**Kick-off: remote-controlled toy serving robot**

A toy wholesaler who supplies discount chains and web shops wants a small copy of the robots that bring dishes in restaurants. A child drives it to the table by radio with a snack on its tray. He reopens the price every year: we have to sell robot and handset at 35 yuan a set ex works, without cells, at 50,000 sets a year.

What he asks for:

- **Look:** white body, black cat face with glowing eyes, a glowing blue line on the front, music.
- **Size:** robot within 80 mm wide, 85 mm long and 210 mm high; handset within 130 x 50 x 26 mm. The set weighs at most 400 g with cells.
- **Tray:** carries 100 g of food, moves at least 45 mm up and down within 4 s, and stays where it is without power. It touches food and comes off for washing.
- **Rough hands:** a 50 N push down on the middle of the tray breaks nothing. A finger caught under the tray feels no more than 10 N.
- **Driving:** 0.2 to 0.35 m/s on smooth indoor floors. It turns on the spot between chair legs, and does not tip over with the load anywhere on the tray. It stops when the key is released or the signal is lost. Hair from the floor must not get into the drive.
- **Power:** ordinary AAA cells, 6 V in the robot, 4 W with everything running, 1.5 hours of driving. The cells can be reached only with a tool, the fastenings stay captive, and a cell put in the wrong way round does no harm.
- **Standards:** EN 71-1 and EN IEC 62115.

Please come back with a layout, the materials and processes, and an honest list of what still needs testing.

The designer's answer:

## What the floor and the child ask

- **Starting:** even at the whole set's mass limit with a full tray, 500 g speeding up at 2 m/s² on 28 mm wheels asks 0.5 x 2 x 14 / 2 = 7 mN m of each of two wheels.
- **Lifting:** about 1.1 N with the tray, which is little. The hard case is the 50 N push.
- **Finger:** the motor must not pass its full force to the tray.
- **Price:** 35 yuan leaves room at most for plain brushed motors and moulded gears, with no sensors.

## Turning on the spot, and a tray that stays up

| Choice | Taken | Weighed | Why it loses |
|---|---|---|---|
| Steering | two driven wheels and a castor | steered front axle | In 85 mm of length the wheelbase is about 60 mm; at 30° of lock it turns on a 104 mm radius, not on the spot |
| Lift | lead screw in a column | rack and small pinion | 50 N on a 2 mm pitch radius is 100 mN m, or 7 mN m at the motor through 14:1; even a stalled motor gives 2.8 |
| | | scissors under the tray | It stands over the cells, and its crossing arms can pinch a finger |
| Cells | flat, under the tray | upright in the column | Puts 46 g higher up and takes the main board's place |

The column stands in front with the face on top. The tray hangs behind it over a shallow well, whose floor is the cell door.

## Three motors, two shared gears

All three motors are 130-size, giving 0.6 mN m running and 2.8 stalled at 6 V. The two drive motors lie in line across the base, 65 mm over their tails, so spur gears reach the wheels without a corner.

- **Wheels:** 8:28, 8:28 and 8:32 make 49:1. That is 9,000 / 49 = 184 rpm, or 0.27 m/s. At 65% efficiency each wheel has 0.6 x 49 x 0.65 = 19 mN m running, against the 7 needed.
- **Lift:** 8:28 and 8:32 make 14:1. With a 2 mm lead the tray moves at 643 x 2 / 60 = 21 mm/s. The screw has 0.6 x 14 x 0.75 = 6.3 mN m and needs about 1.2.

The price decides the gearing. One pinion serves three times and one compound gear five times, so two moulds make eight gears. Module 0.5 keeps the centres at 9 and 10 mm.

Steel pins carry the compound gears, and steel half axles the wheels. A closed case, split level with the motor shafts, is meant to keep hair out and lets every shaft drop in from above.

## The push on the tray

Two nylon tongues reach back through slots in the column. At their root they are 3.2 x 8.5 mm. Each takes 25 N at 24.8 mm, so the stress is 620 / 38.5 = 16 MPa, which nylon bears. The carriage's plate, only 2 mm thick where they join it, is loaded harder and has to be tested.

The tongues belong to a carriage 27.5 mm tall. The push acts 35.5 mm from the screw, so the carriage leans with 50 x 35.5 / 27.5 = 65 N on the back cover above and on two guide ribs below. Ribs in the cover lead this to its four screws.

The downward force runs through nut, screw, steel washer and gear case to a shelf in the column, and by two short legs into the front wall of the drive case's lid. They overlap that wall by only about 1 mm, so this seat has to be tested too, and the legs must reach further back if it yields.

The thread's lead angle is 7.3°. At a friction of 0.1 the thread alone would creep: 50 N turns it with about 3 mN m. The thrust washer, on its narrow seat, resists with 50 x 0.1 x 2.1 = 10 mN m, so the tray stays.

## A finger under the tray

A stalled motor puts 29 mN m on the screw. A sprung face ratchet with 22° ramps therefore sits between gear and screw. I estimate that it slips at about 6.5 mN m when greased, with under 8 N at the tray. The same clutch protects the gears at the ends of travel.

## Staying upright

The axle stands well back. A load of 100 g at the tray's rear edge is 21 mm behind it, or 2,100 g mm. Column, face, boards and lift, estimated at 93 g and lying some 37 mm ahead of it, give 3,400 g mm. At a front corner of the tray the load is about 14 mm outside the line from wheel to castor, or 1,400 g mm; the robot's own weight, taken low at 240 g and some 13 mm inside it, gives 3,100. Two skids behind the wheels, 2.5 mm above the floor, catch a backward tilt at about 7°.

## Glowing face and line

LEDs on the face board, which is drawn bare, light the eye rings. Two separate LEDs feed the ends of one clear U-shaped strip. This needs two lamps where a row behind the line would need many. The strip stands on seven small feet with air round it, which keeps the light inside.

## Materials and processes

At 50,000 sets a year moulds pay for nearly every shape.

| Pieces | Material | Process | What it asks of the shape |
|---|---|---|---|
| Body shells, face, doors, drive case and lid, lift lid, hubs, handset, keys | ABS | injection moulding | even walls, draft, few slides |
| Tray | copolyester, food grade | injection moulding | one slide for its sleeves |
| Light strip, eye rings | clear blue PS | injection moulding | polished, but for the strip's frosted back |
| Gears, lead screw, castor fork | acetal | injection moulding | gates kept clear of running faces |
| Carriage, lift case, ratchet, castor roller | PA6 | injection moulding | nut in half shells, so nothing unscrews |
| Tyres | TPE | injection moulding | stripped off the core |
| Half axles, castor pin | steel C10C | cut, knurled, nickel-plated | plain rods |
| Cell contacts | steel DC01 | stamped, nickel-plated | barbs hold them in slots |
| Cell springs; clutch spring | spring steel; stainless 304 | coiled | closed ends |
| Boards | FR4 | etched, reflowed | |

Nylon runs on acetal at the nut and in the clutch, because unlike plastics wear each other less.

Bought parts are the motors, speaker, switches, LEDs, plugs, standard pins, washers, clip and screws.

## Cells and leads

Four AAA cells lie side by side in the well and two in the handset. At each plus, shoulders 4 mm apart let only the pip through. A reversed cell stops 0.6 mm short of the contact, so nothing flows.

The door screws have a neck, and the door's hole is narrower than their thread, so they stay in the door.

The main board stands in the column with seven keyed two-pole plugs. Combs hold the leads, and no lead crosses a moving joint. Each motor has its own resettable fuse.

## Building and opening it

1. Drop axles, gear shafts and motors into the drive case, grease them and close the lid.
2. Put the clutch on the screw, close the lift's gear case round it, set in the motor and run the carriage on.
3. Fit strip, lamps, face, boards and lift to the front shell.
4. Lay the switch in the base, screw in castor and drive, which keeps the switch in its pocket, then add the column and the well with its contacts.
5. Plug in the leads through the open back and screw on the cover.
6. Add cells, door and tray.
7. Build the handset: keys and board into the front, contacts into the back, then three screws, cells and door.

For service tray and cell door come off first, then the cover with its four screws. The speaker's lead lies in a loop, so the cover opens with it on.

## Check against the brief

- **Volume and price:** not costed; parts, moulds and assembly must be added up against the 35 yuan before release. Shared gears, one motor size, a moulded screw and no sensors serve the price. Against it, 29 moulded shapes are much tooling for 50,000 sets.
- **Size:** met. Robot 70 x 75 x 190 mm (limit 80 x 85 x 210), handset 42 x 117 x 23 mm (limit 50 x 130 x 26).
- **Mass:** 340 g estimated against 400; to be weighed.
- **Look and music:** met in layout; evenness of the blue line to be tested.
- **Tray travel:** met, 54 mm against 45, or 50 mm with the higher stop named under Standards. The time is 2.5 s of the 4 allowed, at 6 V; to be tested on tired cells.
- **100 g, held without power:** met by calculation at a friction of 0.1; to be tested greased. Below about 0.07 thread and washer no longer hold by themselves, and the screw would need a finer lead.
- **Food and washing:** the tray slides off; the food-contact grade is to be certified.
- **50 N push:** missed by the sum for the screw, the rest to be tested. The tongues bear it; the carriage's plate at their roots is in doubt until its bending and twist are worked out, and may have to be thicker. With the tray at the top, 86 mm of screw stands free, and with hinged ends its 4 mm core would buckle at about 43 N (E = 2.6 GPa). The flat collar and long nut stiffen the ends, but screw and plate are the weak points. The screw needs a 5 mm core, which buckles only at 43 x (5/4)⁴ = 105 N; thread, nut and clutch grow with it.
- **Finger, 10 N:** missed if the clutch runs dry, else to be tested; estimated under 8 N greased, to which a loaded tray coming down adds its own 1.1 N, so the margin is thin. A dry clutch slips later, at about 9 mN m, or 8 x 9 / 6.5 = 11 N. A softer clutch spring, slipping at 4 mN m greased, brings that to 11 x 4 / 6.5 = 6.8 N, or 7.9 N with the loaded tray, and still leaves three times the lifting torque. The 9 mN m is a guess, and drag on the ratchet's flats and the gear's collar can raise it, so the softer spring must be tried dry as well.
- **Speed:** 0.27 m/s with 6 V at the motors; to be tested, since cells and electronics take some of it. The lower limit of 0.2 m/s needs about 6 x 0.2 / 0.27 = 4.4 V there; if part-used cells leave less, the gearing must change.
- **Turning on the spot:** met. With its wheels driven opposite ways it turns about the middle of the axle; its farthest corner is about 58 mm away, so it sweeps a 116 mm circle.
- **Tipping:** met at rest by estimate. A hard start with a raised, loaded tray rocks it onto its skids: at 2 m/s² the load, 118 mm up, adds 100 x 0.2 x 118 = 2,400 g mm to the 2,100 at the rear edge, over the 3,400 that hold it. The main board must start the motors gently; to be tested.
- **Mat edges:** a weak spot outside the brief. The 3.2 mm roller radius needs a push of 2.5 times its load to climb a 2 mm edge.
- **Stopping, hair:** to be tested. The main board's program, which isn't in the model, must cut the motors when the signal ends. If hair gets past the axles, the case needs felt rings there.
- **4 W and 1.5 hours:** to be tested. Three motors at their rated 0.25 A would take 4.5 W, but the brief's loads are well below rated torque. Driving at an estimated 2.3 W asks 3.5 Wh of four small cells, which is tight. Motors at the brief's loads, lights and sound must still be added up, and the cells' discharge curves read at 2.3 / 4 = 0.6 W each.
- **Cell doors, reversed cells:** met. The doors open only with a screwdriver, their screws' 2.3 mm thread is held by a 2 mm hole, and a reversed cell stays 0.6 mm off its contact.
- **Standards:** to be tested. At the lowest position 8.5 mm remains between the tray's sleeves and the well's floor, enough for a small finger; only the clutch protects it there. The cover's slots must end 4 mm higher, which leaves 12.5 mm, over the 12 mm that EN 71-1 asks at hinges, and 50 mm of travel.

## Thin screw, trapped finger

The model that follows still has the slender screw, the strong clutch spring and the low tray stop. All three hold up release: the screw because a push can break the lift, the other two because a child's finger is at stake.

design.py (build123d, millimetres) builds the pieces and their assembly, and ends with product, the parts list, where each made piece names the folder of its shop programs. Part 1 of 3:

FILE: design.py
"""Remote-controlled toy serving robot: two driven wheels, a castor, a screw lift for the tray, and its handset."""

import functools
import math
from bisect import bisect

from build123d import *


# ---- Moulding
WALL = 1.8  # column
SKIN = 1.6  # other outer walls
THIN = 1.2  # ribs and gear cases
DRAFT = 0.6
PLAY = 0.15
LEAD_IN = 0.3
GATE_SINK, GATE_ROOM = 0.6, 0.9  # pockets that keep a pin gate's stub under the faces that run
COMPOUND_GATE_R, OUTPUT_GATE_R, ROLLER_GATE_R = 1.4, 1.7, 1.5

# ---- Thread-forming screws, 2.3 mm
SCREW_D, SCREW_HEAD_D, SCREW_HEAD_H, SCREW_PITCH = 2.3, 4.4, 1.9, 1.0
PILOT_D, PILOT_DEPTH, SHORT_PILOT_DEPTH, CLEAR_D = 1.8, 7.3, 6.35, 2.5
BOSS_D, PILLAR_D, SINK_D = 4.6, 7.3, 4.9
SEAT, NEST = 1.4, 0.8  # floor under a screw's head; depth to which a boss nests in its pillar
COUNTERSUNK_HEAD_D, NECK_D, NECK_END, CAPTIVE_D = 4, 1.7, 5.2, 2  # a door's screw has a neck, and the door's hole is narrower than its thread
DOOR_SCREW_L, DOOR_PILOT_DEPTH, DECK_SCREW_L = 10, 9.2, 8

# ---- Base. Plans: half width, front, front crown radius, front corner radius, rear, rear crown radius, rear corner radius
SKIRT_Z, STEP_Z, SEAM_Y = 4.5, 26, 1
FLOOR_Z = SKIRT_Z + SKIN
SKIRT_PLAN = (34.7, -38.4, 400, 6.5, 33.8, 250, 9)
STEP_PLAN = (34.3, -38, 200, 7.5, 33.4, 250, 9)
BASE_WALL = 1.5
NOTCH_HALF, NOTCH_Z = 10.2, 8.5
SEAM_W, SEAM_DEPTH = 0.3, 0.2
COLUMN_SCREW, COLUMN_SCREW_Z = (22, -29.8), 19
WELL_SCREW, WELL_SCREW_Z = (17, 28.4), 22
SKID_Z, SKID_DS = 2.5, (6.4, 9.4)  # bevelled skids, which clear a 2 mm mat and catch a tilt of 7 degrees
SWITCH_Y, SWITCH_SIZE, SWITCH_KNOB, SWITCH_KNOB_L, SWITCH_THROW, SWITCH_PINS = 28, (12.7, 6.7, 6.4), 3.8, 3, 2.2, 4.7  # slide switch SS-12D10

# ---- Well
RIM_Z, LEDGE_Z, WELL_FLOOR_Z = 50, 48.3, 44
WELL_FOOT_PLAN = (35.15, -30, 250, 9, 34.9, 250, 9)
WELL_RIM_PLAN = (34.65, -30, 250, 9, 34.4, 250, 9)
RIM_W, LEDGE_W = 2.4, 0.5
DOOR_T = 1.4
DOOR_Z = WELL_FLOOR_Z - DOOR_T
DOOR_HALF = WELL_RIM_PLAN[0] - RIM_W - LEDGE_W - 0.3
WELL_DECK_Z, WELL_DECK_HALF, DECK_SCREW, DECK_BOSS_L = DOOR_Z - DOOR_T, 32, (28.8, -1.7), 7.6  # the deck under the door ties well and column together
DOOR_LINE_X, DOOR_LINE_YS, DOOR_LINE_W, DOOR_LINE_DEPTH = 20, (-10, 27), 0.5, 0.3
DOOR_SCREWS = [(-28.4, 5.5), (-28.4, 24)]  # screws hold the door's left edge, and tabs in the well's wall its right
DOOR_TAB_YS, DOOR_TAB_W, DOOR_TAB_L, DOOR_TAB_T = (6, 21), 6, 1.4, 1
DOOR_RIB_HALF, DOOR_RIB_T, DOOR_RIB_H, DOOR_EDGE_RIB = 22.3, 1, 3, (4.85, 2.3)  # ribs between the cells, and beside the outer ones (offset, height)

# ---- Cell bays for AAA cells (IEC LR03: 10.5 across at most, 43.3 to 44.5 long, pip 3.8 across at most and 0.8 high at least, minus 4.3 across at least)
CELL_D, CELL_L, CELL_PITCH, BAY_HALF = 10.3, 44.3, 10.6, 24.7
BAY_FLOOR_Z, BAY_FRONT_Y = 31.9, -12.6
CELL_Z = BAY_FLOOR_Z + CELL_D / 2
CELL_YS = [BAY_FRONT_Y + 0.1 + CELL_PITCH * (k + 0.5) for k in range(4)]
CELL_WAYS = (1, -1, 1, -1)  # the side at which each has its plus
STRIP_T, CONTACT_H, CONTACT_MARGIN, DIMPLE_D, DIMPLE_H = 0.3, 10.6, 3.7, 1.5, 0.7
CONTACT_CORNER, BARB_H, BARB_ZS = 0.5, 0.2, (4, 5.5)
TAG_W, TAG_L = 2.4, 3.2
POST_W, POST_H, NOTCH_PLAY = 4.4, 7.6, 0.15  # a bridge contact straddles a post between its two cells
PLUS, MINUS = 1, -1
SLOT_W, SLOT_PAD, SLOT_PLAY = 0.4, 1.6, 0.1
MOUTH_WS = {PLUS: 4, MINUS: 5.6}  # only a pip passes the shoulders at a plus; the flat end of a reversed cell stays 0.6 off the dimple
PIP_REACH = BAY_HALF - STRIP_T - DIMPLE_H
CELL_SPRING_D, CELL_SPRING_WIRE, CELL_SPRING_COILS, CELL_SPRING_FREE = 3.8, 0.4, 3, 6.1  # 3 N on the shortest cell, 5.5 N on the longest
CELL_SPRING_FITTED = BAY_HALF - STRIP_T + PIP_REACH - CELL_L
MARK_AT, MARK_L, MARK_W, MARK_DEPTH = 18.5, 4, 0.8, 0.25  # plus and minus under each cell

# ---- Column. Rows: z, half width at SPLAY_Y, front, crown radius, corner radius, splay of the sides
COLUMN = [(24, 34.9, -38.9, 170, 8, 1), (28, 34.9, -38.8, 170, 8, 1), (40, 34.6, -38.2, 160, 8.5, 1.5), (50, 34.1, -37.6, 150, 8.5, 2.5),
          (70, 33.2, -36.8, 150, 8.5, 3.5), (95, 32.6, -36.1, 150, 8.5, 4), (120, 31.8, -35.8, 150, 8, 4), (140, 31.1, -36.1, 150, 7.2, 4),
          (152, 30.5, -36.7, 145, 6.6, 3), (158, 30.3, -37.7, 115, 6.3, 2.2), (163, 30.3, -40.4, 85, 6.5, 1.5), (167, 30.5, -41, 115, 6.5, 1.2),
          (172, 30.6, -41.2, 125, 6.5, 1), (178, 29.8, -41.2, 125, 6.5, 1), (184, 27.4, -41.2, 125, 6.5, 1), (190, 23.2, -41.2, 125, 6.5, 1),
          (195, 19, -41.2, 125, 6.5, 1)]
SPLAY_Y, SECTION_STEP, SECTION_END_Y, FOOT_ROUND, RIM_ROUND = -12, 3, 8, 0.9, 0.9
CHEEK = [(-2.4, RIM_Z), (-4.1, 51), (-4.9, 54), (-7.6, 70), (-10.2, 95), (-12.2, 120), (-13.1, 143), (-13, 156), (-10.8, 167), (-7.3, 174),
         (-5.2, 178.5), (-5.1, 182), (-7.2, 186.3), (-8.5, 189.2), (-10.5, 190.1)]  # rear edge of the side walls (y, z)
STRIP_PATH = [(0, 53.7), (7.7, 54), (14.1, 54.9), (20.1, 57.5), (23.4, 62.5), (24.2, 69), (23.9, 85), (23.3, 110), (23.1, 126), (23.5, 142), (24.6, 158)]
LIGHT_W, LIGHT_PROUD, LIGHT_ROUND, GROOVE_W, GROOVE_DEPTH, GROOVE_ROUND = 1.6, 0.35, 0.45, 2.6, 0.85, 0.5
LIGHT_PINS = [STRIP_PATH[k] for k in (0, 4, 6, 8)]  # the strip stands on pins, with air all round it
LIGHT_AIR, LIGHT_PIN_D, LIGHT_PIN_L, LIGHT_FOOT_D = 0.15, 1, 1.3, 1.4
LIGHT_SLOT = 0.7  # the lamps' pegs locate the strip, and its pins float along it in slots until they are glued
LAMP_D, LAMP_FLOOR_Y, LAMP_MOUTH_Y, LAMP_PEG_D, FACET_Y = 3, -32.2, -27.9, 1.5, -35
COMB_Y, COMB_DEPTH = -24, 3  # combs for the leads: (their ends, z, the places and widths of their slots)
COMBS = [((-34, -17.5), 43, {"right motor": (-19.6, 2.1), "left motor": (-22.8, 2.1), "supply": (-26.2, 2.5), "switch": (-29.8, 2.5)}),
         ((-19.4, -11.4), 148, {"lights": (-17.3, 2.1), "speaker": (-13.7, 2.1)}), ((15.5, 20.5), 110, {"lift motor": (18, 2.1)})]

# ---- Face: part of a cylinder across the head. Outlines: across, and up the slope from the eyes
FACE_R, FACE_CENTRE, FACE_TILT, FACE_T = 130, (60.75, 80.8), 41, 1.8
FACE_OUTLINE = [(0, -21.1), (12, -20.5), (21.5, -18.5), (26.7, -15.4), (28.8, -10.5), (28.5, -3), (26.7, 4.8), (24.3, 12.4), (21.4, 18.6), (20, 21)]
SCREEN_OUTLINE = [(0, -18.4), (13, -17.7), (21.3, -15.8), (25, -12.3), (25.5, -7), (23.8, 0.6), (21, 6.2), (16.5, 8.7), (9.3, 9.8), (0, 10.1)]
SCREEN_LINE_W, SCREEN_LINE_DEPTH = 0.5, 0.35
BROW_Y, BROW_Z, BROW_HALF, BROW_RISE, EAR = -13.4, 187.5, 16.5, 0.2, (21.6, 189.4)
CROWN_Y, EAR_TOP_Z, BROW_ROUND = -9.2, 189.8, 1.5
EYE_X, EYE_RADII, EYE_RING, EYE_DEPTH, EYE_BRIDGE = 10, (3.8, 5), 1.1, 3, 1.2
FACE_SCREW, FACE_BOSS_DEPTH, TAB_XS, TAB_HALF = (19.5, 3.6), 7.4, (16.5, 27.4), 3.6
CHIN_REST_X, CHIN_REST_Z, CHIN_FOOT_VS, BROW_REST_XS = 10, 161.8, (-20, -16), (-12, 0, 12)  # rests that take a push on the face
FACE_BOARD_SIZE, FACE_BOARD_V = (46, 12, 1), 1
FACE_PAD_V, WIRE_PITCH, LAMP_SOCKET = -2.8, 2.6, (16, -3.6)  # the supply's pads, and the mouth of each lamp's socket on the board's back
RELIEF_X, RELIEF_ZS = 29.05, (167, 172.4)  # lets the mould's core out of the face's widest place
FACE = Plane((0, FACE_CENTRE[0] - FACE_R * math.sin(math.radians(FACE_TILT)), FACE_CENTRE[1] + FACE_R * math.cos(math.radians(FACE_TILT))),
             x_dir=(1, 0, 0), z_dir=(0, -math.sin(math.radians(FACE_TILT)), math.cos(math.radians(FACE_TILT))))

# ---- Back cover: its profile (y, z) in the middle and at BACK_SIDE_X
BACK_Y, BACK_SIDE_X = -13, 30
BACK_MIDDLE = [(BACK_Y, 140), (-12.2, 152), (-7.8, 164), (-0.8, 173), (3.2, 179.5), (1.8, 184.3), (-3.3, 187), (-9.5, 188.4), (-16, 188.9)]
BACK_SIDE = [(BACK_Y, 140), (-13.1, 152), (-11.9, 164), (-8, 173), (-5.8, 179), (-6.2, 183), (-7.8, 185.8), (-10.8, 187.6), (-16, 188.4)]
BACK_INNER_Y = BACK_Y - SKIN
COVER_SCREW_X, COVER_SCREW_Y, COVER_SCREW_ZS, COVER_RIB_Y = 23.5, -24.5, (72, 148), -21.6
COVER_SCREWS = [(x, z) for x in (-COVER_SCREW_X, COVER_SCREW_X) for z in COVER_SCREW_ZS]
SPEAKER_D, SPEAKER_Z, SPEAKER_Y, SPEAKER_RIM = 23, 155, -15.4, 2.2
GRILLE_D, GRILLE_RINGS = 1.6, ((3.6, 6), (7.2, 12))

# ---- Tray
TRAY_Z, TRAY_H, TRAY_FLOOR = 104.2, 4.8, 1.4
TRAY_PLAN = (29.6, -12.4, 2000, 6, 33.2, 170, 7)
TRAY_NOTCH_YS, TRAY_NOTCH_R = (0, 10, 20), 3.3
SLEEVE_YS, SLEEVE_PLAY, DETENT_Y, DETENT_H = (-11.4, 0.6), 0.2, 16, 0.75

# ---- Gears, module 0.5. Teeth, pins, lead screw, clutch, carriage and castor stem are greased
MODULE, PRESSURE_ANGLE, SHIFT, TOOTH_THINNING = 0.5, 20, 0.35, 0.04
PINION_TEETH, WHEEL_TEETH, OUTPUT_TEETH, PINION_TIP_R = 8, 28, 32, 2.6
CENTRES_28, CENTRES_32 = (MODULE * (PINION_TEETH + count) / 2 for count in (WHEEL_TEETH, OUTPUT_TEETH))
PINION_W, COMPOUND_WHEEL_W, COMPOUND_L, OUTPUT_W = 3.2, 2, 5.3, 2.6
PIN_D, SHAFT_D, RUN = 1.5, 2, 0.2
# Whatever sets a mesh fits closely, from cores that are ground to size: with all play taken up, the contact ratio stays over 1.
GEAR_RUN, JOURNAL_RUN, SEAT_PLAY = 0.08, 0.1, 0.02
GRIP = 0.02  # this only centres a hub: a flat or a knurl holds it

# ---- 130-size motor, ordered with its shaft cut to length and flatted
MOTOR_D, MOTOR_FLATS, MOTOR_L = 20, 15, 25
MOTOR_NOSE, MOTOR_TAIL = (6, 1.6), (10, 2)  # diameter, length
MOTOR_TAG_Z, MOTOR_TAG_X, MOTOR_TAG_L = -23.5, 2.5, 2
DRIVE_SHAFT_L, LIFT_SHAFT_L, SHAFT_FLAT, MOTOR_RPM = 5.2, 7, 0.5, 9000

# ---- Wheel drive
WHEEL_D, TYRE_W, TYRE_T, TYRE_STRETCH, WHEEL_X, RIDGE_W, RIDGE_H = 28, 6.6, 2.4, 0.6, 27.8, 2, 0.8
AXLE_Y, AXLE_Z, AXLE_X, AXLE_L, AXLE_CHAMFER = 12, WHEEL_D / 2, 0.5, 29.5, 0.2
SPLIT_Z, CASE_HALF_H = 18.8, 8.8
PIN2_Y = AXLE_Y - math.sqrt(CENTRES_32 ** 2 - (SPLIT_Z - AXLE_Z) ** 2)
PIN1_Y = PIN2_Y - CENTRES_28
MOTOR_Y = PIN1_Y - CENTRES_28
MOTOR_X, GEAR1_X, GEAR2_X, OUTPUT_X, GEAR_ROOM_X, DRIVE_PIN_L = 5.6, 0.15, 2.7, 5.3, 8.2, 20
CASE_HALF_W, CASE_REAR_Y, SUMP_Z = 23.5, 22.3, 4
CASE_BAR_YS, MOTOR_END_X = (MOTOR_Y - MOTOR_FLATS / 2 - 1.4, MOTOR_Y + MOTOR_FLATS / 2 + 1.4), MOTOR_X + MOTOR_L + 0.25
CASE_FRONT_SCREW, CASE_REAR_SCREW, CASE_BASE_SCREW, CASE_DOWEL = (12, -26.8), (16, 17.2), (16, 6), (16, -1.4)

# ---- Castor
CASTOR_Y, CASTOR_TRAIL, ROLLER_D, ROLLER_W = -30.4, 3.2, 6.4, 5
FORK_HALF, FORK_NOSE, FORK_PLATE_Z, FORK_CHEEK_Z = 5.8, 7.9, 6.8, 4.3
STEM_D, STEM_TOP_Z, CASTOR_PIN_L, PIN_CHAMFER = 4.4, 17.2, 9, 0.15

# ---- Lift
LIFT_Y, LIFT_DOWN, LIFT_UP = -25.5, 42, 12  # at its lowest the tray is 12 over the rim, and door and cells pass under the tongues
LIFT_PIN_Z, LIFT_PIN_L, LIFT_CASE_Z, LID_Z, LIFT_MOTOR_Z, CRADLE_Z = 29.9, 8, 30, 37, 38.4, 45.4
LIFT_OUTLINE = [(-17.5, 3.5), (-5, 10.15), (14, 9.5), (30.4, 5)]  # one side, from the screw's axis
LIFT_MOTOR_AT = (CENTRES_32 + math.sqrt(CENTRES_28 ** 2 - 0.9 ** 2), 0.9)
LIFT_CASE_SCREW_XS, LIFT_LUG, CRADLE_WALL = (-12.6, 25.4), (-13, -24.5, 42.2), 1.3
LEAD, THREAD_D, THREAD_ROOT_D, THREAD_FLATS, THREAD_ZS, FLANK = 2, 6, 4, 4.2, (55, 135.1), 15
FOOT_D, JOURNAL_D, SCREW_TOP_Z, TOP_SEAT_ZS = 3, 3.5, 139, (135.3, 137.8)
THRUST_Z, COLLAR_D, COLLAR_ZS = 33.6, 10, (34.1, 35.1)
CLUTCH_Z, CLUTCH_HUB_D, CLUTCH_HUB_H = 36.5, 8, 2.2  # the gear turns on this hub, and the ratchet slides on its flats
RATCHET_D, RATCHET_H, RATCHET_WEB, RAMP_RS, RAMP_W, RAMP_H, RAMPS = 11.2, 3.6, 1, (4.3, 5.3), 2, 0.4, 6  # ramps of 22 degrees
CLUTCH_WINDOW_D = 14.6  # the lid stays clear of the clutch gear's gate when the screw rises to its top seat
SPRING_D, SPRING_WIRE, SPRING_COILS, SPRING_FITTED, SPRING_FREE = 7.6, 0.5, 5, 8, 13.3
CLIP_Z, CLIP_T = CLUTCH_Z + RATCHET_H + SPRING_FITTED, 0.7
GUIDE_X, GUIDE_Y, GUIDE_Z = 6.6, -17, 46
CARRIAGE_HALF, CARRIAGE_H, CARRIAGE_YS, SHOE_Y = 15, 27.5, (-16.8, -14.8), -23.5
NUT_Z, NUT_BAND, NUT_HALF = THREAD_ZS[0] + 30.25 * LEAD, 2 * LEAD, 4.7  # the middle of the nut lies between two teeth
TONGUE_X, TONGUE_T, TONGUE_HS, TONGUE_KNEE_Y, TONGUE_END_Y = 10, 3.2, (8.5, 3.5), 1.5, 20
CARRIAGE_Z = TRAY_Z - TONGUE_HS[0] - 0.5
BEVEL_XS, BEVEL_LAND, BEVEL_Z = (10.6, 12.2), 0.6, LIFT_MOTOR_Z + MOTOR_L + LIFT_DOWN + 1  # the carriage's corner that passes the motor

# ---- Main board, upright in the left channel; places on it are (across, up) from BOARD_AT
# It reaches down round the lower cover screw, so that no lead has to pass that screw.
BOARD_AT, BOARD_L, BOARD_T, BOARD_INNER, BOARD_OUTER = (-18.1, -27.5, 95), 72, 1.2, -10, (12.1, 9.8)  # the outer edge at the foot and at the top
BOARD_SCREW, BOARD_PEG, BOARD_HOLE_D = (-5, 22.3), (4.6, 4.2), 2.5
BOARD_WINDOW, BOARD_WINDOW_D, BOARD_REST_HALF = (COVER_SCREW_X + BOARD_AT[0], COVER_SCREW_ZS[0] - BOARD_AT[2]), 5.4, 4.2
PH, ZH = (5.9, 9.2, 4.8, 2), (4.5, 7.5, 3.7, 1.5)  # JST sockets with their plugs in: width, length, height, pitch
PLUG_OUT, AERIAL_AT = 1.5, (-8.1, 34)
SOCKETS = {"supply": (2.9, -1, PH), "switch": (9.1, -1, PH), "left motor": (-2.7, -1, ZH), "right motor": (-7.6, -1, ZH),  # across, end, kind
           "lift motor": (-3.6, 1, ZH), "speaker": (1.6, 1, ZH), "lights": (6.8, 1, ZH)}
BOARD = Plane(BOARD_AT, x_dir=(-1, 0, 0), z_dir=(0, 1, 0))

# ---- Handset, lying on its back: x across, y along. It is sized round its two cells
HANDSET_W, HANDSET_L, HANDSET_R, HANDSET_DRAFT = 42, 104, 9, 2
HANDSET_SPLIT_Z, SHOULDER_Z, GRIP_Z, DECK_Z, DECK_BEVEL = 9.5, 14.5, 18, 21, 1.3
DECK_YS = (-8, 0)  # foot and top of the ramp
PANEL_SIZE, PANEL_Y, PANEL_DEPTH = (34, 45), 26, 0.3
STUB_X, STUB_DS, STUB_L, STUB_ROOT, STUB_ROUND = 12, (10, 7.8), 13, 6, 2.2  # it tapers from its root inside the case to its tip
RING_Y, RING_RADII, RING_GAP, KEY_CORNER, KEY_TOP_Z = 31.5, (4.8, 13.2), 3.8, 1.9, 22.8
SMALL_KEY_XS, SMALL_KEY_Y, SMALL_KEY_SIZE = (-10, 0, 10), 10.5, (7, 6)
INDICATOR_AT, INDICATOR_D, RING_BOSS_D = (12.5, 44), 1.6, 4
ARROW_R, KEY_FRAME_ZS = 9.6, (18.05, 19.05)
KEY_HUB_R, KEY_PEG_D, KEY_ARM_W, KEY_BAR_Y, KEY_BAR_W = 2, 1.6, 1.6, 2.5, 1.6
HANDSET_SCREWS, HANDSET_BOARD_SCREWS = [(-15.8, -28), (15.8, -28), (-14, 45)], [(-15.4, 20.5), (15.4, 20.5)]
HANDSET_BOARD_Z, HANDSET_BOARD_YS, HANDSET_BOARD_HALF = 12.4, (6.7, 48), 18.2
TACT_W, TACT_BODY_H, TACT_H, TACT_BUTTON_D, TACT_TRAVEL = 5.1, 1.2, 1.5, 2, 0.2  # push switch XKB TS-1187A-B-A-B
# A key's arm takes up its play and the scatter with 0.4 N, and the switch needs 1.6 N.
KEY_PLAY, KEY_STEM_D = 0.1, 1.6
TACT_Z = HANDSET_BOARD_Z + BOARD_T
KEY_STEM_Z, KEY_TRAVEL = TACT_Z + TACT_H + KEY_PLAY, KEY_PLAY + TACT_TRAVEL
HANDSET_BAY_Y, HANDSET_CELL_Z, HANDSET_DOOR_YS, HANDSET_DOOR_SCREW_Y = -19.4, 6.9, (-48.2, 13), 9.4
HANDSET_PAD, HANDSET_AERIAL_AT = (5, 15), (15.5, 44.2)
HANDSET = Location((-44, -126, 0), 15)

X, Y, Z = Vector(1, 0, 0), Vector(0, 1, 0), Vector(0, 0, 1)
SIDES = (-1, 1)
CUT, KEEP = Mode.SUBTRACT, Mode.INTERSECT
ON_BASE = (Align.CENTER, Align.CENTER, Align.MIN)


# ======== Features that many pieces share; each works on the part being built
def lean(length, angle=DRAFT):
    return length * math.tan(math.radians(angle))


def span(middle, half):
    return middle - half, middle + half


def on(side, *xs):
    return tuple(side * x for x in xs)


def block(xs, ys, zs, mode=Mode.ADD):
    with Locations(tuple(sum(pair) / 2 for pair in (xs, ys, zs))):
        Box(*(abs(b - a) for a, b in (xs, ys, zs)), mode=mode)


def rib(xs, ys, zs, way, mode=Mode.ADD, draft=DRAFT):
    """A drafted block that has these sizes at its tip, which points along way."""
    size = Vector(*(abs(b - a) for a, b in (xs, ys, zs)))
    length = abs(size.dot(way))
    root = Plane(Vector(*(sum(pair) / 2 for pair in (xs, ys, zs))) - way * length / 2, x_dir=Y if way.X else X, z_dir=way)
    with BuildSketch(root) as foot:
        Rectangle(*(abs(size.dot(d)) + 2 * lean(length, draft) for d in (root.x_dir, root.y_dir)))
    extrude(foot.sketch, length, taper=draft, mode=mode)


def rod(at, way, d, length, mode=Mode.ADD):
    with Locations(Plane(at, z_dir=way)):
        Cylinder(d / 2, length, align=ON_BASE, mode=mode)


def cone(at, way, d0, d1, length, mode=Mode.ADD):
    with Locations(Plane(at, z_dir=way)):
        Cone(d0 / 2, d1 / 2, length, align=ON_BASE, mode=mode)


def peg(at, way, d, length, mode=Mode.ADD):
    """A drafted pin that is d across at its tip."""
    cone(at, way, d + 2 * lean(length), d, length, mode)


def pilot(mouth, way, depth=PILOT_DEPTH):
    """The hole for a thread-forming screw, with its lead-in."""
    peg(mouth, way, PILOT_D - lean(depth), depth, CUT)
    cone(mouth, way, SCREW_D + 0.1, PILOT_D, 0.3, CUT)


def captive_pilot(mouth, way):
    """The hole for a door's screw, whose thread backs out into the wide part and is free there before it meets the door."""
    wide = NECK_END - DOOR_T
    peg(mouth, way, CLEAR_D, wide, CUT)
    pilot(Vector(mouth) + way * wide, way, DOOR_PILOT_DEPTH - wide)


def boss(tip, way, length, depth=PILOT_DEPTH):
    """A screw boss that points along way and ends at tip."""
    peg(Vector(tip) - way * length, way, BOSS_D, length)
    pilot(tip, -way, depth)


def pillar(mouth, way, length, nest=NEST):
    peg(mouth, way, PILLAR_D, length + nest)


def counterbore(mouth, way, length, nest=NEST):
    """The inside of a pillar: room for head and driver, the screw's hole, and the nest that pilots the mating boss."""
    mouth = Vector(mouth)
    peg(mouth - way, way, SINK_D, length - SEAT + 1, CUT)
    rod(mouth, way, CLEAR_D, length, CUT)
    if nest:
        cone(mouth + way * length, way, BOSS_D + 0.25, BOSS_D + 0.5, nest, CUT)


def countersunk_hole(at, way, d):
    rod(at, way, d, DOOR_T, CUT)
    cone(at, way, COUNTERSUNK_HEAD_D + 0.2, d, (COUNTERSUNK_HEAD_D + 0.2 - d) / 2, CUT)


def plan(sizes, z, inset=0.0):
    """A level face with straight sides, crowned ends and round corners."""
    half, ends, edges, corners = sizes[0] - inset, (sizes[1:4], sizes[4:]), [], []
    for out, (y, crown, r) in zip(SIDES, ends):
        y, crown, r = y - out * inset, crown - inset, r - inset
        turn = math.asin((half - r) / (crown - r))
        cx, cy = half - r, y - out * (crown - (crown - r) * math.cos(turn))
        arc = [(cx + r * math.sin(a), cy + out * r * math.cos(a)) for a in (turn, turn / 2 + math.pi / 4, math.pi / 2)]
        edges += [Edge.make_three_point_arc(*((s * px, py, z) for px, py in arc)) for s in SIDES]
        edges.append(Edge.make_three_point_arc((-arc[0][0], arc[0][1], z), (0, y, z), (*arc[0], z)))
        corners.append(cy)
    edges += [Edge.make_line((s * half, corners[0], z), (s * half, corners[1], z)) for s in SIDES]
    face = Face(Wire(edges))
    return face if face.normal_at().Z > 0 else -face


def both_sides(half):
    """The points of a symmetric line, from those of its right half, which begins on the centre line."""
    return [(-x, v) for x, v in half[:0:-1]] + list(half)


def shifted(points, by):
    """The points of a line, moved square to it, to the left."""
    ways = [(Vector(*b) - Vector(*a)).normalized() for a, b in zip(points, points[1:])]
    ways = [(a + b).normalized() for a, b in zip(ways[:1] + ways, ways + ways[-1:])]
    return [(p[0] - w.Y * by, p[1] + w.X * by) for p, w in zip(points, ways)]


# ======== The skin of the column
def smooth(rows, z):
    """The sizes at z, on curves that pass through the rows and never overshoot them."""
    rates = [[(v - u) / (b[0] - a[0]) for u, v in zip(a, b)] for a, b in zip(rows, rows[1:])]
    slopes = [rates[0], *([2 * p * q / (p + q) if p * q > 0 else 0 for p, q in zip(a, b)] for a, b in zip(rates, rates[1:])), rates[-1]]
    k = min(max(bisect([r[0] for r in rows], z) - 1, 0), len(rows) - 2)
    h = rows[k + 1][0] - rows[k][0]
    t = (z - rows[k][0]) / h
    return [(1 + 2 * t) * (1 - t) ** 2 * a + t * (1 - t) ** 2 * h * p + t * t * (3 - 2 * t) * b + t * t * (t - 1) * h * q
            for a, b, p, q in zip(rows[k], rows[k + 1], slopes[k], slopes[k + 1])][1:]


def column_section(z, inset):
    half, front, crown, corner, splay = smooth(COLUMN, z)
    below, above = smooth(COLUMN, z - 2), smooth(COLUMN, z + 2)
    half -= inset * math.hypot(1, (above[0] - below[0]) / 4)
    front += inset * math.hypot(1, (above[1] - below[1]) / 4)
    crown, corner, splay = crown - inset, corner - inset, math.radians(splay)
    turn = math.asin((half * math.cos(splay) + (front + crown - SPLAY_Y) * math.sin(splay) - corner) / (crown - corner)) - splay
    cx, cy = (crown - corner) * math.sin(turn), front + crown - (crown - corner) * math.cos(turn)
    points = [(crown * math.sin(f * turn), front + crown - crown * math.cos(f * turn)) for f in (0, 0.35, 0.65, 0.85, 0.94)]
    points += [(cx + corner * math.sin(a), cy - corner * math.cos(a)) for a in (turn + (math.pi / 2 - splay - turn) * k / 5 for k in range(6))]
    x, y = points[-1]
    points += [(x + f * (SECTION_END_Y - y) * math.tan(splay), y + f * (SECTION_END_Y - y)) for f in (0.05, 0.12, 0.25, 0.55, 1)]
    run = (0, 8.4, 15.6, 20.4, 22.6, 24, 26, 28, 30, 32, 34, 35.8, 38.3, 43, 53.8, 70)
    line = [Vector(x, y, z) for x, y in both_sides(points)]
    return Wire([Edge.make_spline(line, parameters=[-s for s in run[:0:-1]] + list(run)), Edge.make_line(line[-1], line[0])])


@functools.cache
def column(inset=0.0):
    """The column's outer body, or what lies so far inside its surface."""
    first = STEP_Z - bool(inset)
    return Solid.make_loft([column_section(z, inset) for z in range(first, COLUMN[-1][0] - 1, SECTION_STEP)])


def face_drum(depth=0.0):
    """All that lies so far under the face's surface."""
    return Solid.make_cylinder(FACE_R - depth, 100, Plane((-50, *FACE_CENTRE), x_dir=Y, z_dir=X))


def cheek_profile(forward=0.0):
    """All that lies before the side walls' rear edge."""
    with BuildPart() as part:
        with BuildSketch(Plane.YZ.shift_origin((0, -forward, 0))):
            with BuildLine():
                Spline(*CHEEK)
                Polyline(CHEEK[-1], (-110, CHEEK[-1][1] + 2), (-110, -40), (SEAM_Y, -40), (SEAM_Y, RIM_Z - 0.1), CHEEK[0])
            make_face()
        extrude(amount=110, both=True)
    return part.part


@functools.cache
def back_body(inset=0.0):
    """All that lies so far before the back cover's outer surface."""
    sections = []
    for x in (-34, -17, 0, 17, 34):
        f = (x / BACK_SIDE_X) ** 2
        line = shifted([(a[0] + f * (b[0] - a[0]), a[1] + f * (b[1] - a[1])) for a, b in zip(BACK_MIDDLE, BACK_SIDE)], inset)
        line = [Vector(x, BACK_Y - inset, BACK_MIDDLE[0][1]), *(Vector(x, *p) for p in line[1:])]
        corners = [line[-1], Vector(x, -45, line[-1].Z), Vector(x, -45, 20), Vector(x, BACK_Y - inset, 20), line[0]]
        curve = Edge.make_spline(line, [Z, -Y], parameters=[0, 12, 24.5, 35, 42, 47, 51.5, 56.5, 63], scale=False)
        sections.append(Wire([curve, *(Edge.make_line(a, b) for a, b in zip(corners, corners[1:]))]))
    return Solid.make_loft(sections)


def face_prism(inset, top, depth):
    with BuildPart() as part:
        with BuildSketch(FACE.offset(top)):
            with BuildLine():
                edge = Spline(*shifted(both_sides(FACE_OUTLINE), inset))
                Line(edge @ 1, edge @ 0)
            make_face()
        extrude(amount=-top - depth)
    return part.part


def light_band(width):
    """The U on the column's front, as a prism from front to back."""
    path = Edge.make_spline([Vector(*p) for p in both_sides(STRIP_PATH)])
    stations = [(path @ (k / 60), path % (k / 60)) for k in range(61)]
    with BuildPart() as part:
        with BuildSketch(Plane.XZ.offset(25)):
            with BuildLine():
                left, right = (Spline(*(p + Z.cross(t) * s * width / 2 for p, t in stations)) for s in SIDES)
                for end, s in zip((0, 1), SIDES):
                    ThreePointArc(left @ end, path @ end + (path % end) * s * width / 2, right @ end)
            make_face()
        extrude(amount=20)
    return part.part


def ear_line(raised=0.0, low=None):
    """The top of the head seen from the front: the brow between the ears."""
    slope = (EAR[1] - BROW_Z) / (EAR[0] - BROW_HALF)
    line = both_sides([(0, BROW_Z + raised), (BROW_HALF, BROW_Z + raised), (30, BROW_Z + raised + slope * (30 - BROW_HALF))])
    line = line[:2] + line[3:]
    return line + [(30, low or 200), (-30, low or 200)]


# ======== Body
def front_shell_fittings():
    """Ribs, shelves and bosses inside the column"""
    root, lamp_x, lamp_z = -39, *STRIP_PATH[-1]
    with BuildPart() as part:
        # guide ribs, which also wall the screw off from the wires, and the screw's top seat
        for s in SIDES:
            rib(on(s, GUIDE_X, GUIDE_X + 1.0), (root, GUIDE_Y), (GUIDE_Z, TOP_SEAT_ZS[1] + 1), Y)
        rib(span(0, GUIDE_X + 0.3), (root, LIFT_Y + 4), (TOP_SEAT_ZS[0] + 0.2, TOP_SEAT_ZS[1] - 0.2), Y)
        rod((0, LIFT_Y, TOP_SEAT_ZS[0] - 1), Z, JOURNAL_D + RUN, 5, CUT)
        rib(span(0, (JOURNAL_D + RUN) / 2), (LIFT_Y, LIFT_Y + 5), span(sum(TOP_SEAT_ZS) / 2, 2), -Y, CUT, 2)
        # shelf, boss and motor stop for the lift unit
        shelf = (LIFT_CASE_Z - 1.4, LIFT_CASE_Z - 0.2)
        rib(span(0, COLUMN_SCREW[0] + 3), (root, COLUMN_SCREW[1] + 1.8), shelf, Y)
        for xs in ((-8, CENTRES_32 - 2.4), (CENTRES_32 + 2.4, 19)):
            rib(xs, (root, LIFT_Y + 3), (shelf[0] - 0.05, shelf[1] + 0.05), Y)
        for s in SIDES:  # a push on the tray goes through these into the drive's lid
            rib(span(s * 3.5, 0.6), (root, LIFT_Y + 2.8), (SPLIT_Z + CASE_HALF_H + 0.05, shelf[0] + 0.1), Y)
        boss(LIFT_LUG, Y, LIFT_LUG[1] - root, 11)
        rib(span(LIFT_MOTOR_AT[0], 3), (root, LIFT_Y - 2.5), span(LIFT_MOTOR_Z + MOTOR_L + MOTOR_TAIL[1] + 0.8, 0.55), Y)
        # bosses for the base, the back cover and the main board
        for s in SIDES:
            x, y = s * COLUMN_SCREW[0], COLUMN_SCREW[1]
            rib(span(x, BOSS_D / 2), (root, y), (STEP_Z + 0.4, shelf[0] + 0.3), Y)
            peg((x, y, shelf[0] + 0.2), -Z, BOSS_D - 0.2, shelf[0] + 0.2 - COLUMN_SCREW_Z)
            pilot((x, y, COLUMN_SCREW_Z), Z, 8)
        rib(span(-COVER_SCREW_X, 0.45), (root, BOARD_AT[1]), span(COVER_SCREW_ZS[0], BOARD_REST_HALF), Y)
        for x, z in COVER_SCREWS:
            boss((x, COVER_SCREW_Y, z), Y, COVER_SCREW_Y - root)
        peg(BOARD.from_local_coords((*BOARD_SCREW, root - BOARD_AT[1])), Y, BOSS_D, BOARD_AT[1] - root)
        peg(BOARD.from_local_coords((*BOARD_PEG, root - BOARD_AT[1])), Y, BOARD_HOLE_D + 0.9, BOARD_AT[1] - root)
        peg(BOARD.from_local_coords(BOARD_PEG), Y, BOARD_HOLE_D - 0.3, 3)
        # bosses for the well's deck, each on two webs
        for s in SIDES:
            x, y = s * DECK_SCREW[0], DECK_SCREW[1]
            peg((x, y, WELL_DECK_Z), -Z, BOSS_D, DECK_BOSS_L)
            for t in SIDES:
                rib((x, s * 36), span(y + t * 1.7, 0.45), (WELL_DECK_Z - DECK_BOSS_L + 0.3, WELL_DECK_Z), -Z)
            peg((x, y, WELL_DECK_Z - DECK_BOSS_L), Z, PILOT_D - lean(DECK_BOSS_L), DECK_BOSS_L, CUT)
        # ledges under the face's chin, and combs for the leads
        for s in SIDES:
            rib(span(s * CHIN_REST_X, 2), (root, -32), (CHIN_REST_Z - 1, CHIN_REST_Z - 0.05), Y)
            rib(span(s * CHIN_REST_X, 0.45), (root, -32.3), (CHIN_REST_Z - 5, CHIN_REST_Z - 0.5), Y)
        for xs, z, slots in COMBS:
            rib(xs, (root, COMB_Y), span(z, 0.45), Y)
            for x, w in slots.values():
                rib(span(x, w / 2), (COMB_Y - COMB_DEPTH, COMB_Y + 1), span(z, 1), -Y, CUT)
        # sockets for the strip's lamps
        for s in SIDES:
            peg((s * lamp_x, root, lamp_z), Y, LAMP_D + 2.1, LAMP_MOUTH_Y - root)
            rib(on(s, lamp_x + 1.5, 32), (root, LAMP_MOUTH_Y - 0.3), span(lamp_z, 1.4), Y)
            peg((s * lamp_x, LAMP_MOUTH_Y, lamp_z), -Y, LAMP_D + PLAY, LAMP_MOUTH_Y - LAMP_FLOOR_Y, CUT)
    return part.part


def face_tabs():
    """The lugs that the face is screwed to, each on a pad against the side wall"""
    with BuildPart() as part:
        x, v = FACE_SCREW
        z = FACE.from_local_coords((0, v, -FACE_BOSS_DEPTH - SEAT / 2))
        for s in SIDES:
            rib(on(s, TAB_XS[1], 33), (-36, z.Y), span(z.Z, 2.9), -Y)
        add(face_drum(FACE_T + 0.02), mode=KEEP)
        with Locations(FACE):
            for s in SIDES:
                block(on(s, TAB_XS[0], 33), span(v, TAB_HALF), (-FACE_BOSS_DEPTH - SEAT, -FACE_BOSS_DEPTH))
                block(on(s, x - 4, x + CLEAR_D / 2), span(v, CLEAR_D / 2), (-FACE_BOSS_DEPTH - SEAT - 1, -FACE_BOSS_DEPTH + 1), CUT)
            block((-40, 40), (-20, 20), (-FACE_BOSS_DEPTH - SEAT - 10, -FACE_BOSS_DEPTH - SEAT), CUT)
    return part.part


def light_seats():
    """The spot faces in the groove's floor on which the strip stands"""
    floor = column(GROOVE_DEPTH).faces().sort_by(SortBy.AREA)[-1]
    return [floor.find_intersection_points(Axis((x, -50, z), Y))[0][0] + Y * LIGHT_AIR for x, z in both_sides(LIGHT_PINS)]


@functools.cache
def make_front_shell():
    with BuildPart() as part:
        add(column())
        fillet(part.edges().group_by(Axis.Z)[0].sort_by(SortBy.LENGTH)[-1], FOOT_ROUND)
        add(face_drum(), mode=KEEP)
        rim = part.faces().filter_by(GeomType.CYLINDER).sort_by(SortBy.AREA)[-1]
        fillet(rim.edges().filter_by(GeomType.BSPLINE).sort_by(SortBy.LENGTH)[-1], RIM_ROUND)
        add(cheek_profile(), mode=KEEP)
        add(column(WALL), mode=CUT)
        add(face_prism(0, 3, 6), mode=CUT)
        rib(span(0, RELIEF_X), (-30.5, 0), RELIEF_ZS, -Y, CUT)
        inside = column(WALL - 0.5).fuse(Solid.make_box(52, 12, 12, Plane((-26, COLUMN_SCREW[1] - 3, STEP_Z - 10))))
        add(front_shell_fittings() & inside)
        pilot(BOARD.from_local_coords(BOARD_SCREW), -Y, SHORT_PILOT_DEPTH)  # it runs on into the wall
        add(face_tabs() & column(WALL - 0.5))
        add(light_band(GROOVE_W) - column(GROOVE_DEPTH), mode=CUT)
        fillet(part.faces().sort_by(SortBy.AREA)[-1].inner_wires().sort_by(SortBy.LENGTH)[-1].edges(), GROOVE_ROUND)
        for s in SIDES:
            rod((s * STRIP_PATH[-1][0], LAMP_FLOOR_Y + 0.5, STRIP_PATH[-1][1]), -Y, LAMP_PEG_D + RUN, 8, CUT)
        path = both_sides(STRIP_PATH)
        for pin, seat in zip(both_sides(LIGHT_PINS), light_seats()):
            before, after = (Vector(x, 0, z) for x, z in (path[path.index(pin) + s] for s in SIDES))
            for way, w, depth in ((-Y, LIGHT_FOOT_D + RUN, GROOVE_DEPTH), (Y, LIGHT_PIN_D + 0.1, WALL)):
                with BuildSketch(Plane(seat, x_dir=after - before, z_dir=way)):
                    SlotCenterToCenter(LIGHT_SLOT, w)
                extrude(amount=depth, mode=CUT)
    return part.part


def make_light_strip():
    """A light guide, glued by its pins alone. Its back is frosted, more and more toward the bow, so that it shines evenly."""
    with BuildPart() as part:
        add(light_band(LIGHT_W))
        add(column(GROOVE_DEPTH - LIGHT_AIR), mode=CUT)
        add(column(-LIGHT_PROUD), mode=KEEP)
        fillet(part.faces().sort_by(SortBy.AREA)[-2:].sort_by(lambda face: face.bounding_box().min.Y)[0].edges(), LIGHT_ROUND)
        for seat in light_seats():
            rod(seat, -Y, LIGHT_FOOT_D, 0.7)
            rod(seat, Y, LIGHT_PIN_D, LIGHT_PIN_L)
        for s in SIDES:  # pegs that take the light from the lamps
            rod((s * STRIP_PATH[-1][0], LAMP_FLOOR_Y - 0.1, STRIP_PATH[-1][1]), -Y, LAMP_PEG_D, 2.3)
        with BuildSketch(Plane.YZ):  # facets at 45 degrees turn it down the strip
            with Locations((FACET_Y, STRIP_PATH[-1][1])):
                Polygon((-2, -2), (2, 2), (-2, 2), align=None)
        extrude(amount=30, both=True, mode=CUT)
    return part.part


def make_back_cover():
    """The back of the column and of the head"""
    slot_zs = (TRAY_Z - TONGUE_HS[0] - LIFT_DOWN, TRAY_Z + LIFT_UP)
    with BuildPart() as fittings:
        for x, z in COVER_SCREWS:
            pillar((x, BACK_Y + 3, z), -Y, BACK_Y + 3 - COVER_SCREW_Y)
        rib(span(0, JOURNAL_D / 2 - 0.2), (LIFT_Y + (JOURNAL_D + RUN) / 2, BACK_Y), (TOP_SEAT_ZS[0] + 0.3, TOP_SEAT_ZS[1] - 0.3), -Y)
        rib(span(LIFT_MOTOR_AT[0], 2.5), (LIFT_Y + LIFT_MOTOR_AT[1] + MOTOR_FLATS / 2 + CRADLE_WALL + PLAY, BACK_Y), (DOOR_Z + 0.8, CRADLE_Z - 0.4), -Y)
        # ribs that carry the carriage's push to the screws
        low, high = COVER_SCREW_ZS
        for s in SIDES:
            rib(on(s, CARRIAGE_HALF + 0.5, CARRIAGE_HALF + 1.5), (COVER_RIB_Y, BACK_Y + 3), (low - 1, high + 1), -Y)
            for z in COVER_SCREW_ZS:
                rib(on(s, CARRIAGE_HALF + 1, COVER_SCREW_X), (COVER_RIB_Y + 0.2, BACK_Y + 3), span(z, THIN / 2), -Y)
        # rests under the face's brow
        for x in BROW_REST_XS:
            rib(span(x, 0.5), (CROWN_Y - 2.2, 6), (BROW_Z - 5, BROW_Z + 3), -Y)
        block((-20, 20), (CROWN_Y - 3, CROWN_Y + PLAY), (BROW_Z - 1 - PLAY, 200), CUT)
        # the speaker's seat
        peg((0, 0, SPEAKER_Z), -Y, SPEAKER_D + 2.4, 1.6 - SPEAKER_Y)
        cone((0, 0, SPEAKER_Z), -Y, SPEAKER_D - 1.6, SPEAKER_D - 1.2, -SPEAKER_Y, CUT)
        rod((0, SPEAKER_Y, SPEAKER_Z), -Y, SPEAKER_D + 0.3, 3, CUT)
        add(back_body(SKIN / 2), mode=KEEP)
    with BuildPart() as part:
        add(back_body())
        add(back_body(SKIN), mode=CUT)
        block((-40, 40), (-50, CROWN_Y + PLAY), (180, 200), CUT)
        block((-40, 40), (-50, 0), (0, DOOR_Z + 0.05), CUT)
        with BuildSketch(Plane.XZ.offset(-CROWN_Y - PLAY)):  # white border behind the ears
            Polygon(*ear_line((CROWN_Y - BROW_Y) * BROW_RISE + 0.25, BROW_Z), align=None)
        extrude(amount=THIN, dir=Y)
        block((-40, 40), (-50, 50), (EAR_TOP_Z - 0.2, 200), CUT)
        add(column(WALL + PLAY), mode=KEEP)
        add(fittings.part)
        for x, z in COVER_SCREWS:
            counterbore((x, BACK_Y + 1, z), -Y, BACK_Y + 1 - COVER_SCREW_Y)
        for s in SIDES:
            block(span(s * TONGUE_X, TONGUE_T / 2 + 0.25), span(BACK_Y, 3), slot_zs, CUT)
            block(on(s, DOOR_HALF, 40), span(BACK_Y, 3), (DOOR_Z - 1, RIM_Z + 0.3), CUT)  # so that it slides out between the well's walls
        with BuildSketch(Plane((0, SPEAKER_Y, SPEAKER_Z), x_dir=X, z_dir=Y)):
            Circle(GRILLE_D / 2)
            for r, count in GRILLE_RINGS:
                with PolarLocations(r, count):
                    Circle(GRILLE_D / 2)
        extrude(amount=15, mode=CUT)
    return part.part


def eye_ring_sketch(plane, shrink=0.0):
    with BuildSketch(plane) as ring:
        Ellipse(*(r - shrink for r in EYE_RADII))
        Ellipse(*(r - EYE_RING + shrink for r in EYE_RADII), mode=CUT)
    return ring.sketch


def make_face_panel():
    with BuildPart() as screen_line:
        with BuildSketch(FACE.offset(1)):
            for by, mode in ((-SCREEN_LINE_W / 2, Mode.ADD), (SCREEN_LINE_W / 2, CUT)):
                loop = both_sides(SCREEN_OUTLINE)[1:]
                with BuildLine():
                    Spline(*shifted(loop[-1:] + loop + loop[:1], by)[1:-1], periodic=True)
                make_face(mode=mode)
        extrude(amount=-5)
        add(face_drum(SCREEN_LINE_DEPTH), mode=CUT)
    with BuildPart() as hollow:
        add(face_drum(FACE_T))
        block((-60, 60), (-80, 80), (BROW_Z - 1, 220), CUT)
    with BuildPart() as feet:
        with BuildSketch(FACE.offset(-FACE_T - 0.5)):
            with Locations(*((s * CHIN_REST_X, sum(CHIN_FOOT_VS) / 2) for s in SIDES)):
                Rectangle(1.1, CHIN_FOOT_VS[1] - CHIN_FOOT_VS[0])
        extrude(amount=-8, taper=DRAFT)
        block((-20, 20), (-50, 0), (150, CHIN_REST_Z + 0.1), CUT)
    with BuildPart() as part:
        add(face_prism(PLAY, 2, 8))
        add(face_drum(), mode=KEEP)
        add(hollow.part, mode=CUT)
        block((-40, 40), (CROWN_Y, 20), (170, 200), CUT)
        block((-40, 40), (-50, 20), (EAR_TOP_Z, 200), CUT)
        with BuildSketch(Plane.XZ.offset(-BROW_Y)) as scoop:
            Polygon(*ear_line(), align=None)
            fillet(scoop.vertices().sort_by(Axis.Y)[:2], 5)
        extrude(amount=8, dir=(0, 1, BROW_RISE), both=True, mode=CUT)
        front = part.faces().filter_by(GeomType.CYLINDER).filter_by(lambda face: face.normal_at().Z > 0).sort_by(SortBy.AREA)[-1]
        fillet(front.edges().filter_by(lambda edge: edge.center().Z > BROW_Z - 0.1 and abs(edge.center().X) < EAR[0] - 1.6), BROW_ROUND)
        add(screen_line.part, mode=CUT)
        for s in SIDES:
            # a ring-shaped window for each eye; two bridges behind the lens carry the pupil
            eye = FACE.shift_origin(FACE.from_local_coords((s * EYE_X, 0)))
            window = Solid.extrude(eye_ring_sketch(eye.offset(1)).face(), -4 * eye.z_dir)
            bridge = Solid.make_box(12, EYE_BRIDGE, 3, eye).moved(Location(eye.from_local_coords((-6, -EYE_BRIDGE / 2, -3 - FACE_T / 2)) - eye.origin))
            add(window - bridge, mode=CUT)
            boss(FACE.from_local_coords((s * FACE_SCREW[0], FACE_SCREW[1], -FACE_BOSS_DEPTH)), -FACE.z_dir, FACE_BOSS_DEPTH - FACE_T + 0.3, 6.1)
        add(feet.part)
    return part.part


def make_eye_ring():
    with BuildPart() as part:
        extrude(eye_ring_sketch(Plane.XY.offset(0.1), 0.08), -EYE_DEPTH)
        block((-6, 6), span(0, EYE_BRIDGE / 2 + 0.1), (-EYE_DEPTH, -FACE_T / 2), CUT)
    return part.part

def make_base():
    with BuildPart() as outer:
        loft([plan(SKIRT_PLAN, SKIRT_Z), plan(STEP_PLAN, STEP_Z)], ruled=True)
    with BuildPart() as fittings:
        # the hump over the castor, with its bearing
        hump, rise = NOTCH_HALF + 1.5, SPLIT_Z - CASE_HALF_H - FLOOR_Z + 0.5
        with BuildSketch(Plane.XY.offset(FLOOR_Z - 0.5)):
            with Locations((0, CASTOR_Y - 10)):
                SlotCenterToCenter(20, 2 * hump, rotation=90)
        extrude(amount=rise, taper=2)
        peg((0, CASTOR_Y, NOTCH_Z), Z, STEM_D + 2.6, STEM_TOP_Z - 0.3 - NOTCH_Z)
        # the switch's pocket
        rib(span(0, SWITCH_SIZE[0] / 2 + THIN), (SWITCH_Y - SWITCH_SIZE[1] / 2 - 1.1, 34), (FLOOR_Z - 0.5, FLOOR_Z + 3), Z)
        block(span(0, (SWITCH_SIZE[0] + RUN) / 2), span(SWITCH_Y, (SWITCH_SIZE[1] + RUN) / 2), (FLOOR_Z, FLOOR_Z + 4), CUT)
        add(Solid.extrude(plan(STEP_PLAN, 0, BASE_WALL / 2), Z * STEP_Z), mode=KEEP)
    pillars = [((s * x, y, SKIRT_Z), top - SKIRT_Z, nest) for s in SIDES for (x, y), top, nest in
               ((COLUMN_SCREW, COLUMN_SCREW_Z, NEST), (WELL_SCREW, WELL_SCREW_Z, NEST), (CASE_BASE_SCREW, SPLIT_Z - CASE_HALF_H, 0))]
    with BuildPart() as part:
        add(outer.part)
        loft([plan(STEP_PLAN, FLOOR_Z, BASE_WALL + lean(STEP_Z - FLOOR_Z)), plan(STEP_PLAN, STEP_Z, BASE_WALL)], ruled=True, mode=CUT)
        rib(span(0, MOTOR_END_X + MOTOR_TAIL[1] + 0.25), span(MOTOR_Y, MOTOR_TAIL[0] / 2), (SPLIT_Z - MOTOR_TAIL[0] / 2 - 0.5, STEP_Z), -Z, CUT)  # room for the motors' tails
        add(fittings.part)
        for mouth, length, nest in pillars:
            pillar(mouth, Z, length, nest)
        for s in SIDES:  # the rear pillars run on down as skids
            x, y = s * WELL_SCREW[0], WELL_SCREW[1]
            cone((x, y, SKID_Z), Z, *SKID_DS, SKIRT_Z - SKID_Z)
        for mouth, length, nest in pillars:
            counterbore(Vector(mouth) - Z * SKIRT_Z, Z, length + SKIRT_Z, nest)
        with BuildSketch(Plane.XY.offset(SKIRT_Z)):
            with Locations((0, CASTOR_Y - 10)):
                SlotCenterToCenter(20, 2 * NOTCH_HALF, rotation=90)
        extrude(amount=NOTCH_Z - SKIRT_Z, taper=1, mode=CUT)
        peg((0, CASTOR_Y, STEM_TOP_Z), -Z, STEM_D + 0.25, STEM_TOP_Z - NOTCH_Z + 0.1, CUT)
        floor = (SKIRT_Z - 1, FLOOR_Z + 0.2)
        for s in SIDES:
            block(span(s * WHEEL_X, TYRE_W / 2 + 0.8), span(AXLE_Y, 12.3), floor, CUT)
            with BuildSketch(Plane.XZ.offset(-SEAM_Y)):  # the line that carries the seam of the shells down the skirt
                Polygon(*((s * x, z) for x, z in ((SKIRT_PLAN[0] - SEAM_DEPTH, SKIRT_Z), (40, SKIRT_Z), (40, STEP_Z), (STEP_PLAN[0] - SEAM_DEPTH, STEP_Z))), align=None)
            extrude(amount=SEAM_W / 2, both=True, mode=CUT)
        block(span(0, GEAR_ROOM_X + THIN + 0.4), span(AXLE_Y, 7), floor, CUT)
        block(span(0, (SWITCH_KNOB + SWITCH_THROW) / 2 + 0.3), span(SWITCH_Y, SWITCH_KNOB / 2 + 0.3), floor, CUT)
    return part.part


def contact_slots(seats, depth):
    """Slots for the cell contacts. Each seat: the contact's plane, whose z points at the cell and whose y points out of the bay, and the poles that it meets."""
    for seat, poles in seats:
        cells = len(poles)
        with BuildPart(mode=Mode.PRIVATE) as slot:
            rib(span(0, contact_half(cells) + SLOT_PLAY), (0, depth), (0, SLOT_W), -Y, draft=0.55)
            for x, pole in zip(pole_xs(cells), poles):
                rib(span(x, MOUTH_WS[pole] / 2), (0, depth), (0.2, SLOT_PAD + 0.3), -Y)
                with Locations((x, 0, BAY_HALF - MARK_AT)):
                    Box(MARK_W, 2 * MARK_DEPTH, MARK_L)
                    if pole == PLUS:
                        Box(MARK_L, 2 * MARK_DEPTH, MARK_W)
            if cells == 1:
                block(span(0, TAG_W / 2 + 0.2), (-THIN - 0.5, 0.1), (0, 1.1))
            else:
                rib(span(0, CELL_PITCH / 2), (POST_H, depth), (0.2, SLOT_PAD + 0.3), -Y)
                rib(span(0, POST_W / 2 - lean(POST_H)), (0, POST_H), (-0.5, SLOT_PAD), Y, CUT)
        add(seat.location * slot.part, mode=CUT)


def bay_seats():
    """From the pack's minus to its plus, through the cells in turn."""
    ys = CELL_YS
    places = [(-1, ys[0], (MINUS,)), *((s, (a + b) / 2, (-s, s)) for s, a, b in zip(CELL_WAYS, ys, ys[1:])), (-1, ys[3], (PLUS,))]
    return [(Plane((s * BAY_HALF, y, BAY_FLOOR_Z), x_dir=-s * Y, z_dir=-s * X), poles) for s, y, poles in places]


def door_pockets():
    """Room for the door's tabs in the well's wall, open below"""
    with BuildPart(mode=Mode.PRIVATE) as part:
        for y in DOOR_TAB_YS:
            rib((DOOR_HALF - 1, DOOR_HALF + DOOR_TAB_L + PLAY), span(y, DOOR_TAB_W / 2 + 0.3), (WELL_DECK_Z, DOOR_Z + DOOR_TAB_T + PLAY), Z)
    return part.part


def make_well():
    def level(z, inset=0.0):
        f = (z - STEP_Z) / (RIM_Z - STEP_Z)
        return plan([a + f * (b - a) for a, b in zip(WELL_FOOT_PLAN, WELL_RIM_PLAN)], z, inset)

    under, inner = WELL_DECK_Z, RIM_W + LEDGE_W
    with BuildPart() as bay:
        rib(span(0, BAY_HALF + THIN), (BAY_FRONT_Y - THIN, 40), (BAY_FLOOR_Z - THIN, under + 0.5), -Z)
        add(Solid.extrude(level(RIM_Z, 0.7), -Z * 30), mode=KEEP)
    with BuildPart() as bay_room:
        rib(span(0, BAY_HALF - SLOT_PAD), (BAY_FRONT_Y, 40), (BAY_FLOOR_Z, DOOR_Z + 0.1), -Z)
        loft([plan(WELL_RIM_PLAN, BAY_FLOOR_Z, inner + 0.35), plan(WELL_RIM_PLAN, DOOR_Z + 0.1, inner + 0.2)], ruled=True, mode=KEEP)
    with BuildPart() as part:
        loft([level(STEP_Z), level(RIM_Z)], ruled=True)
        fillet(part.edges().group_by(Axis.Z)[0], FOOT_ROUND)
        fillet(part.edges().group_by(Axis.Z)[-1], 0.6)
        loft([level(STEP_Z, SKIN + 0.1), level(under, SKIN + 0.1)], ruled=True, mode=CUT)
        loft([plan(WELL_RIM_PLAN, LEDGE_Z, RIM_W + 0.1), plan(WELL_RIM_PLAN, RIM_Z, RIM_W)], ruled=True, mode=CUT)
        loft([plan(WELL_RIM_PLAN, DOOR_Z, inner + 0.1), plan(WELL_RIM_PLAN, LEDGE_Z, inner)], ruled=True, mode=CUT)
        with BuildSketch(Plane.YZ):  # the front edge, which meets the front shell
            Polygon((-50, STEP_Z), (SEAM_Y + 0.05, STEP_Z), (SEAM_Y + 0.3, RIM_Z), (-50, RIM_Z), align=None)
        extrude(amount=40, both=True, mode=CUT)
        block(span(0, WELL_DECK_HALF), (BACK_INNER_Y, SEAM_Y + 1), (under, DOOR_Z))
        add(bay.part)
        add(bay_room.part, mode=CUT)
        contact_slots(bay_seats(), DOOR_Z - BAY_FLOOR_Z + 0.1)
        for a, b in zip(CELL_YS, CELL_YS[1:]):
            rib((-15, 15), span((a + b) / 2, 0.5), (BAY_FLOOR_Z - 0.2, BAY_FLOOR_Z + 2.6), Z)
        for s in SIDES:
            boss((s * WELL_SCREW[0], WELL_SCREW[1], WELL_SCREW_Z), -Z, BAY_FLOOR_Z - 0.5 - WELL_SCREW_Z, 8.4)
            countersunk_hole((s * DECK_SCREW[0], DECK_SCREW[1], DOOR_Z), -Z, CLEAR_D)
        for x, y in DOOR_SCREWS:
            peg((x, y, under + 0.2), -Z, BOSS_D, DOOR_PILOT_DEPTH)
            rib((x, -BAY_HALF - 1), span(y, 1.9), (under + 0.2 - DOOR_PILOT_DEPTH, under + 0.2), -Z)
            captive_pilot((x, y, DOOR_Z), -Z)
        add(door_pockets(), mode=CUT)
    return part.part
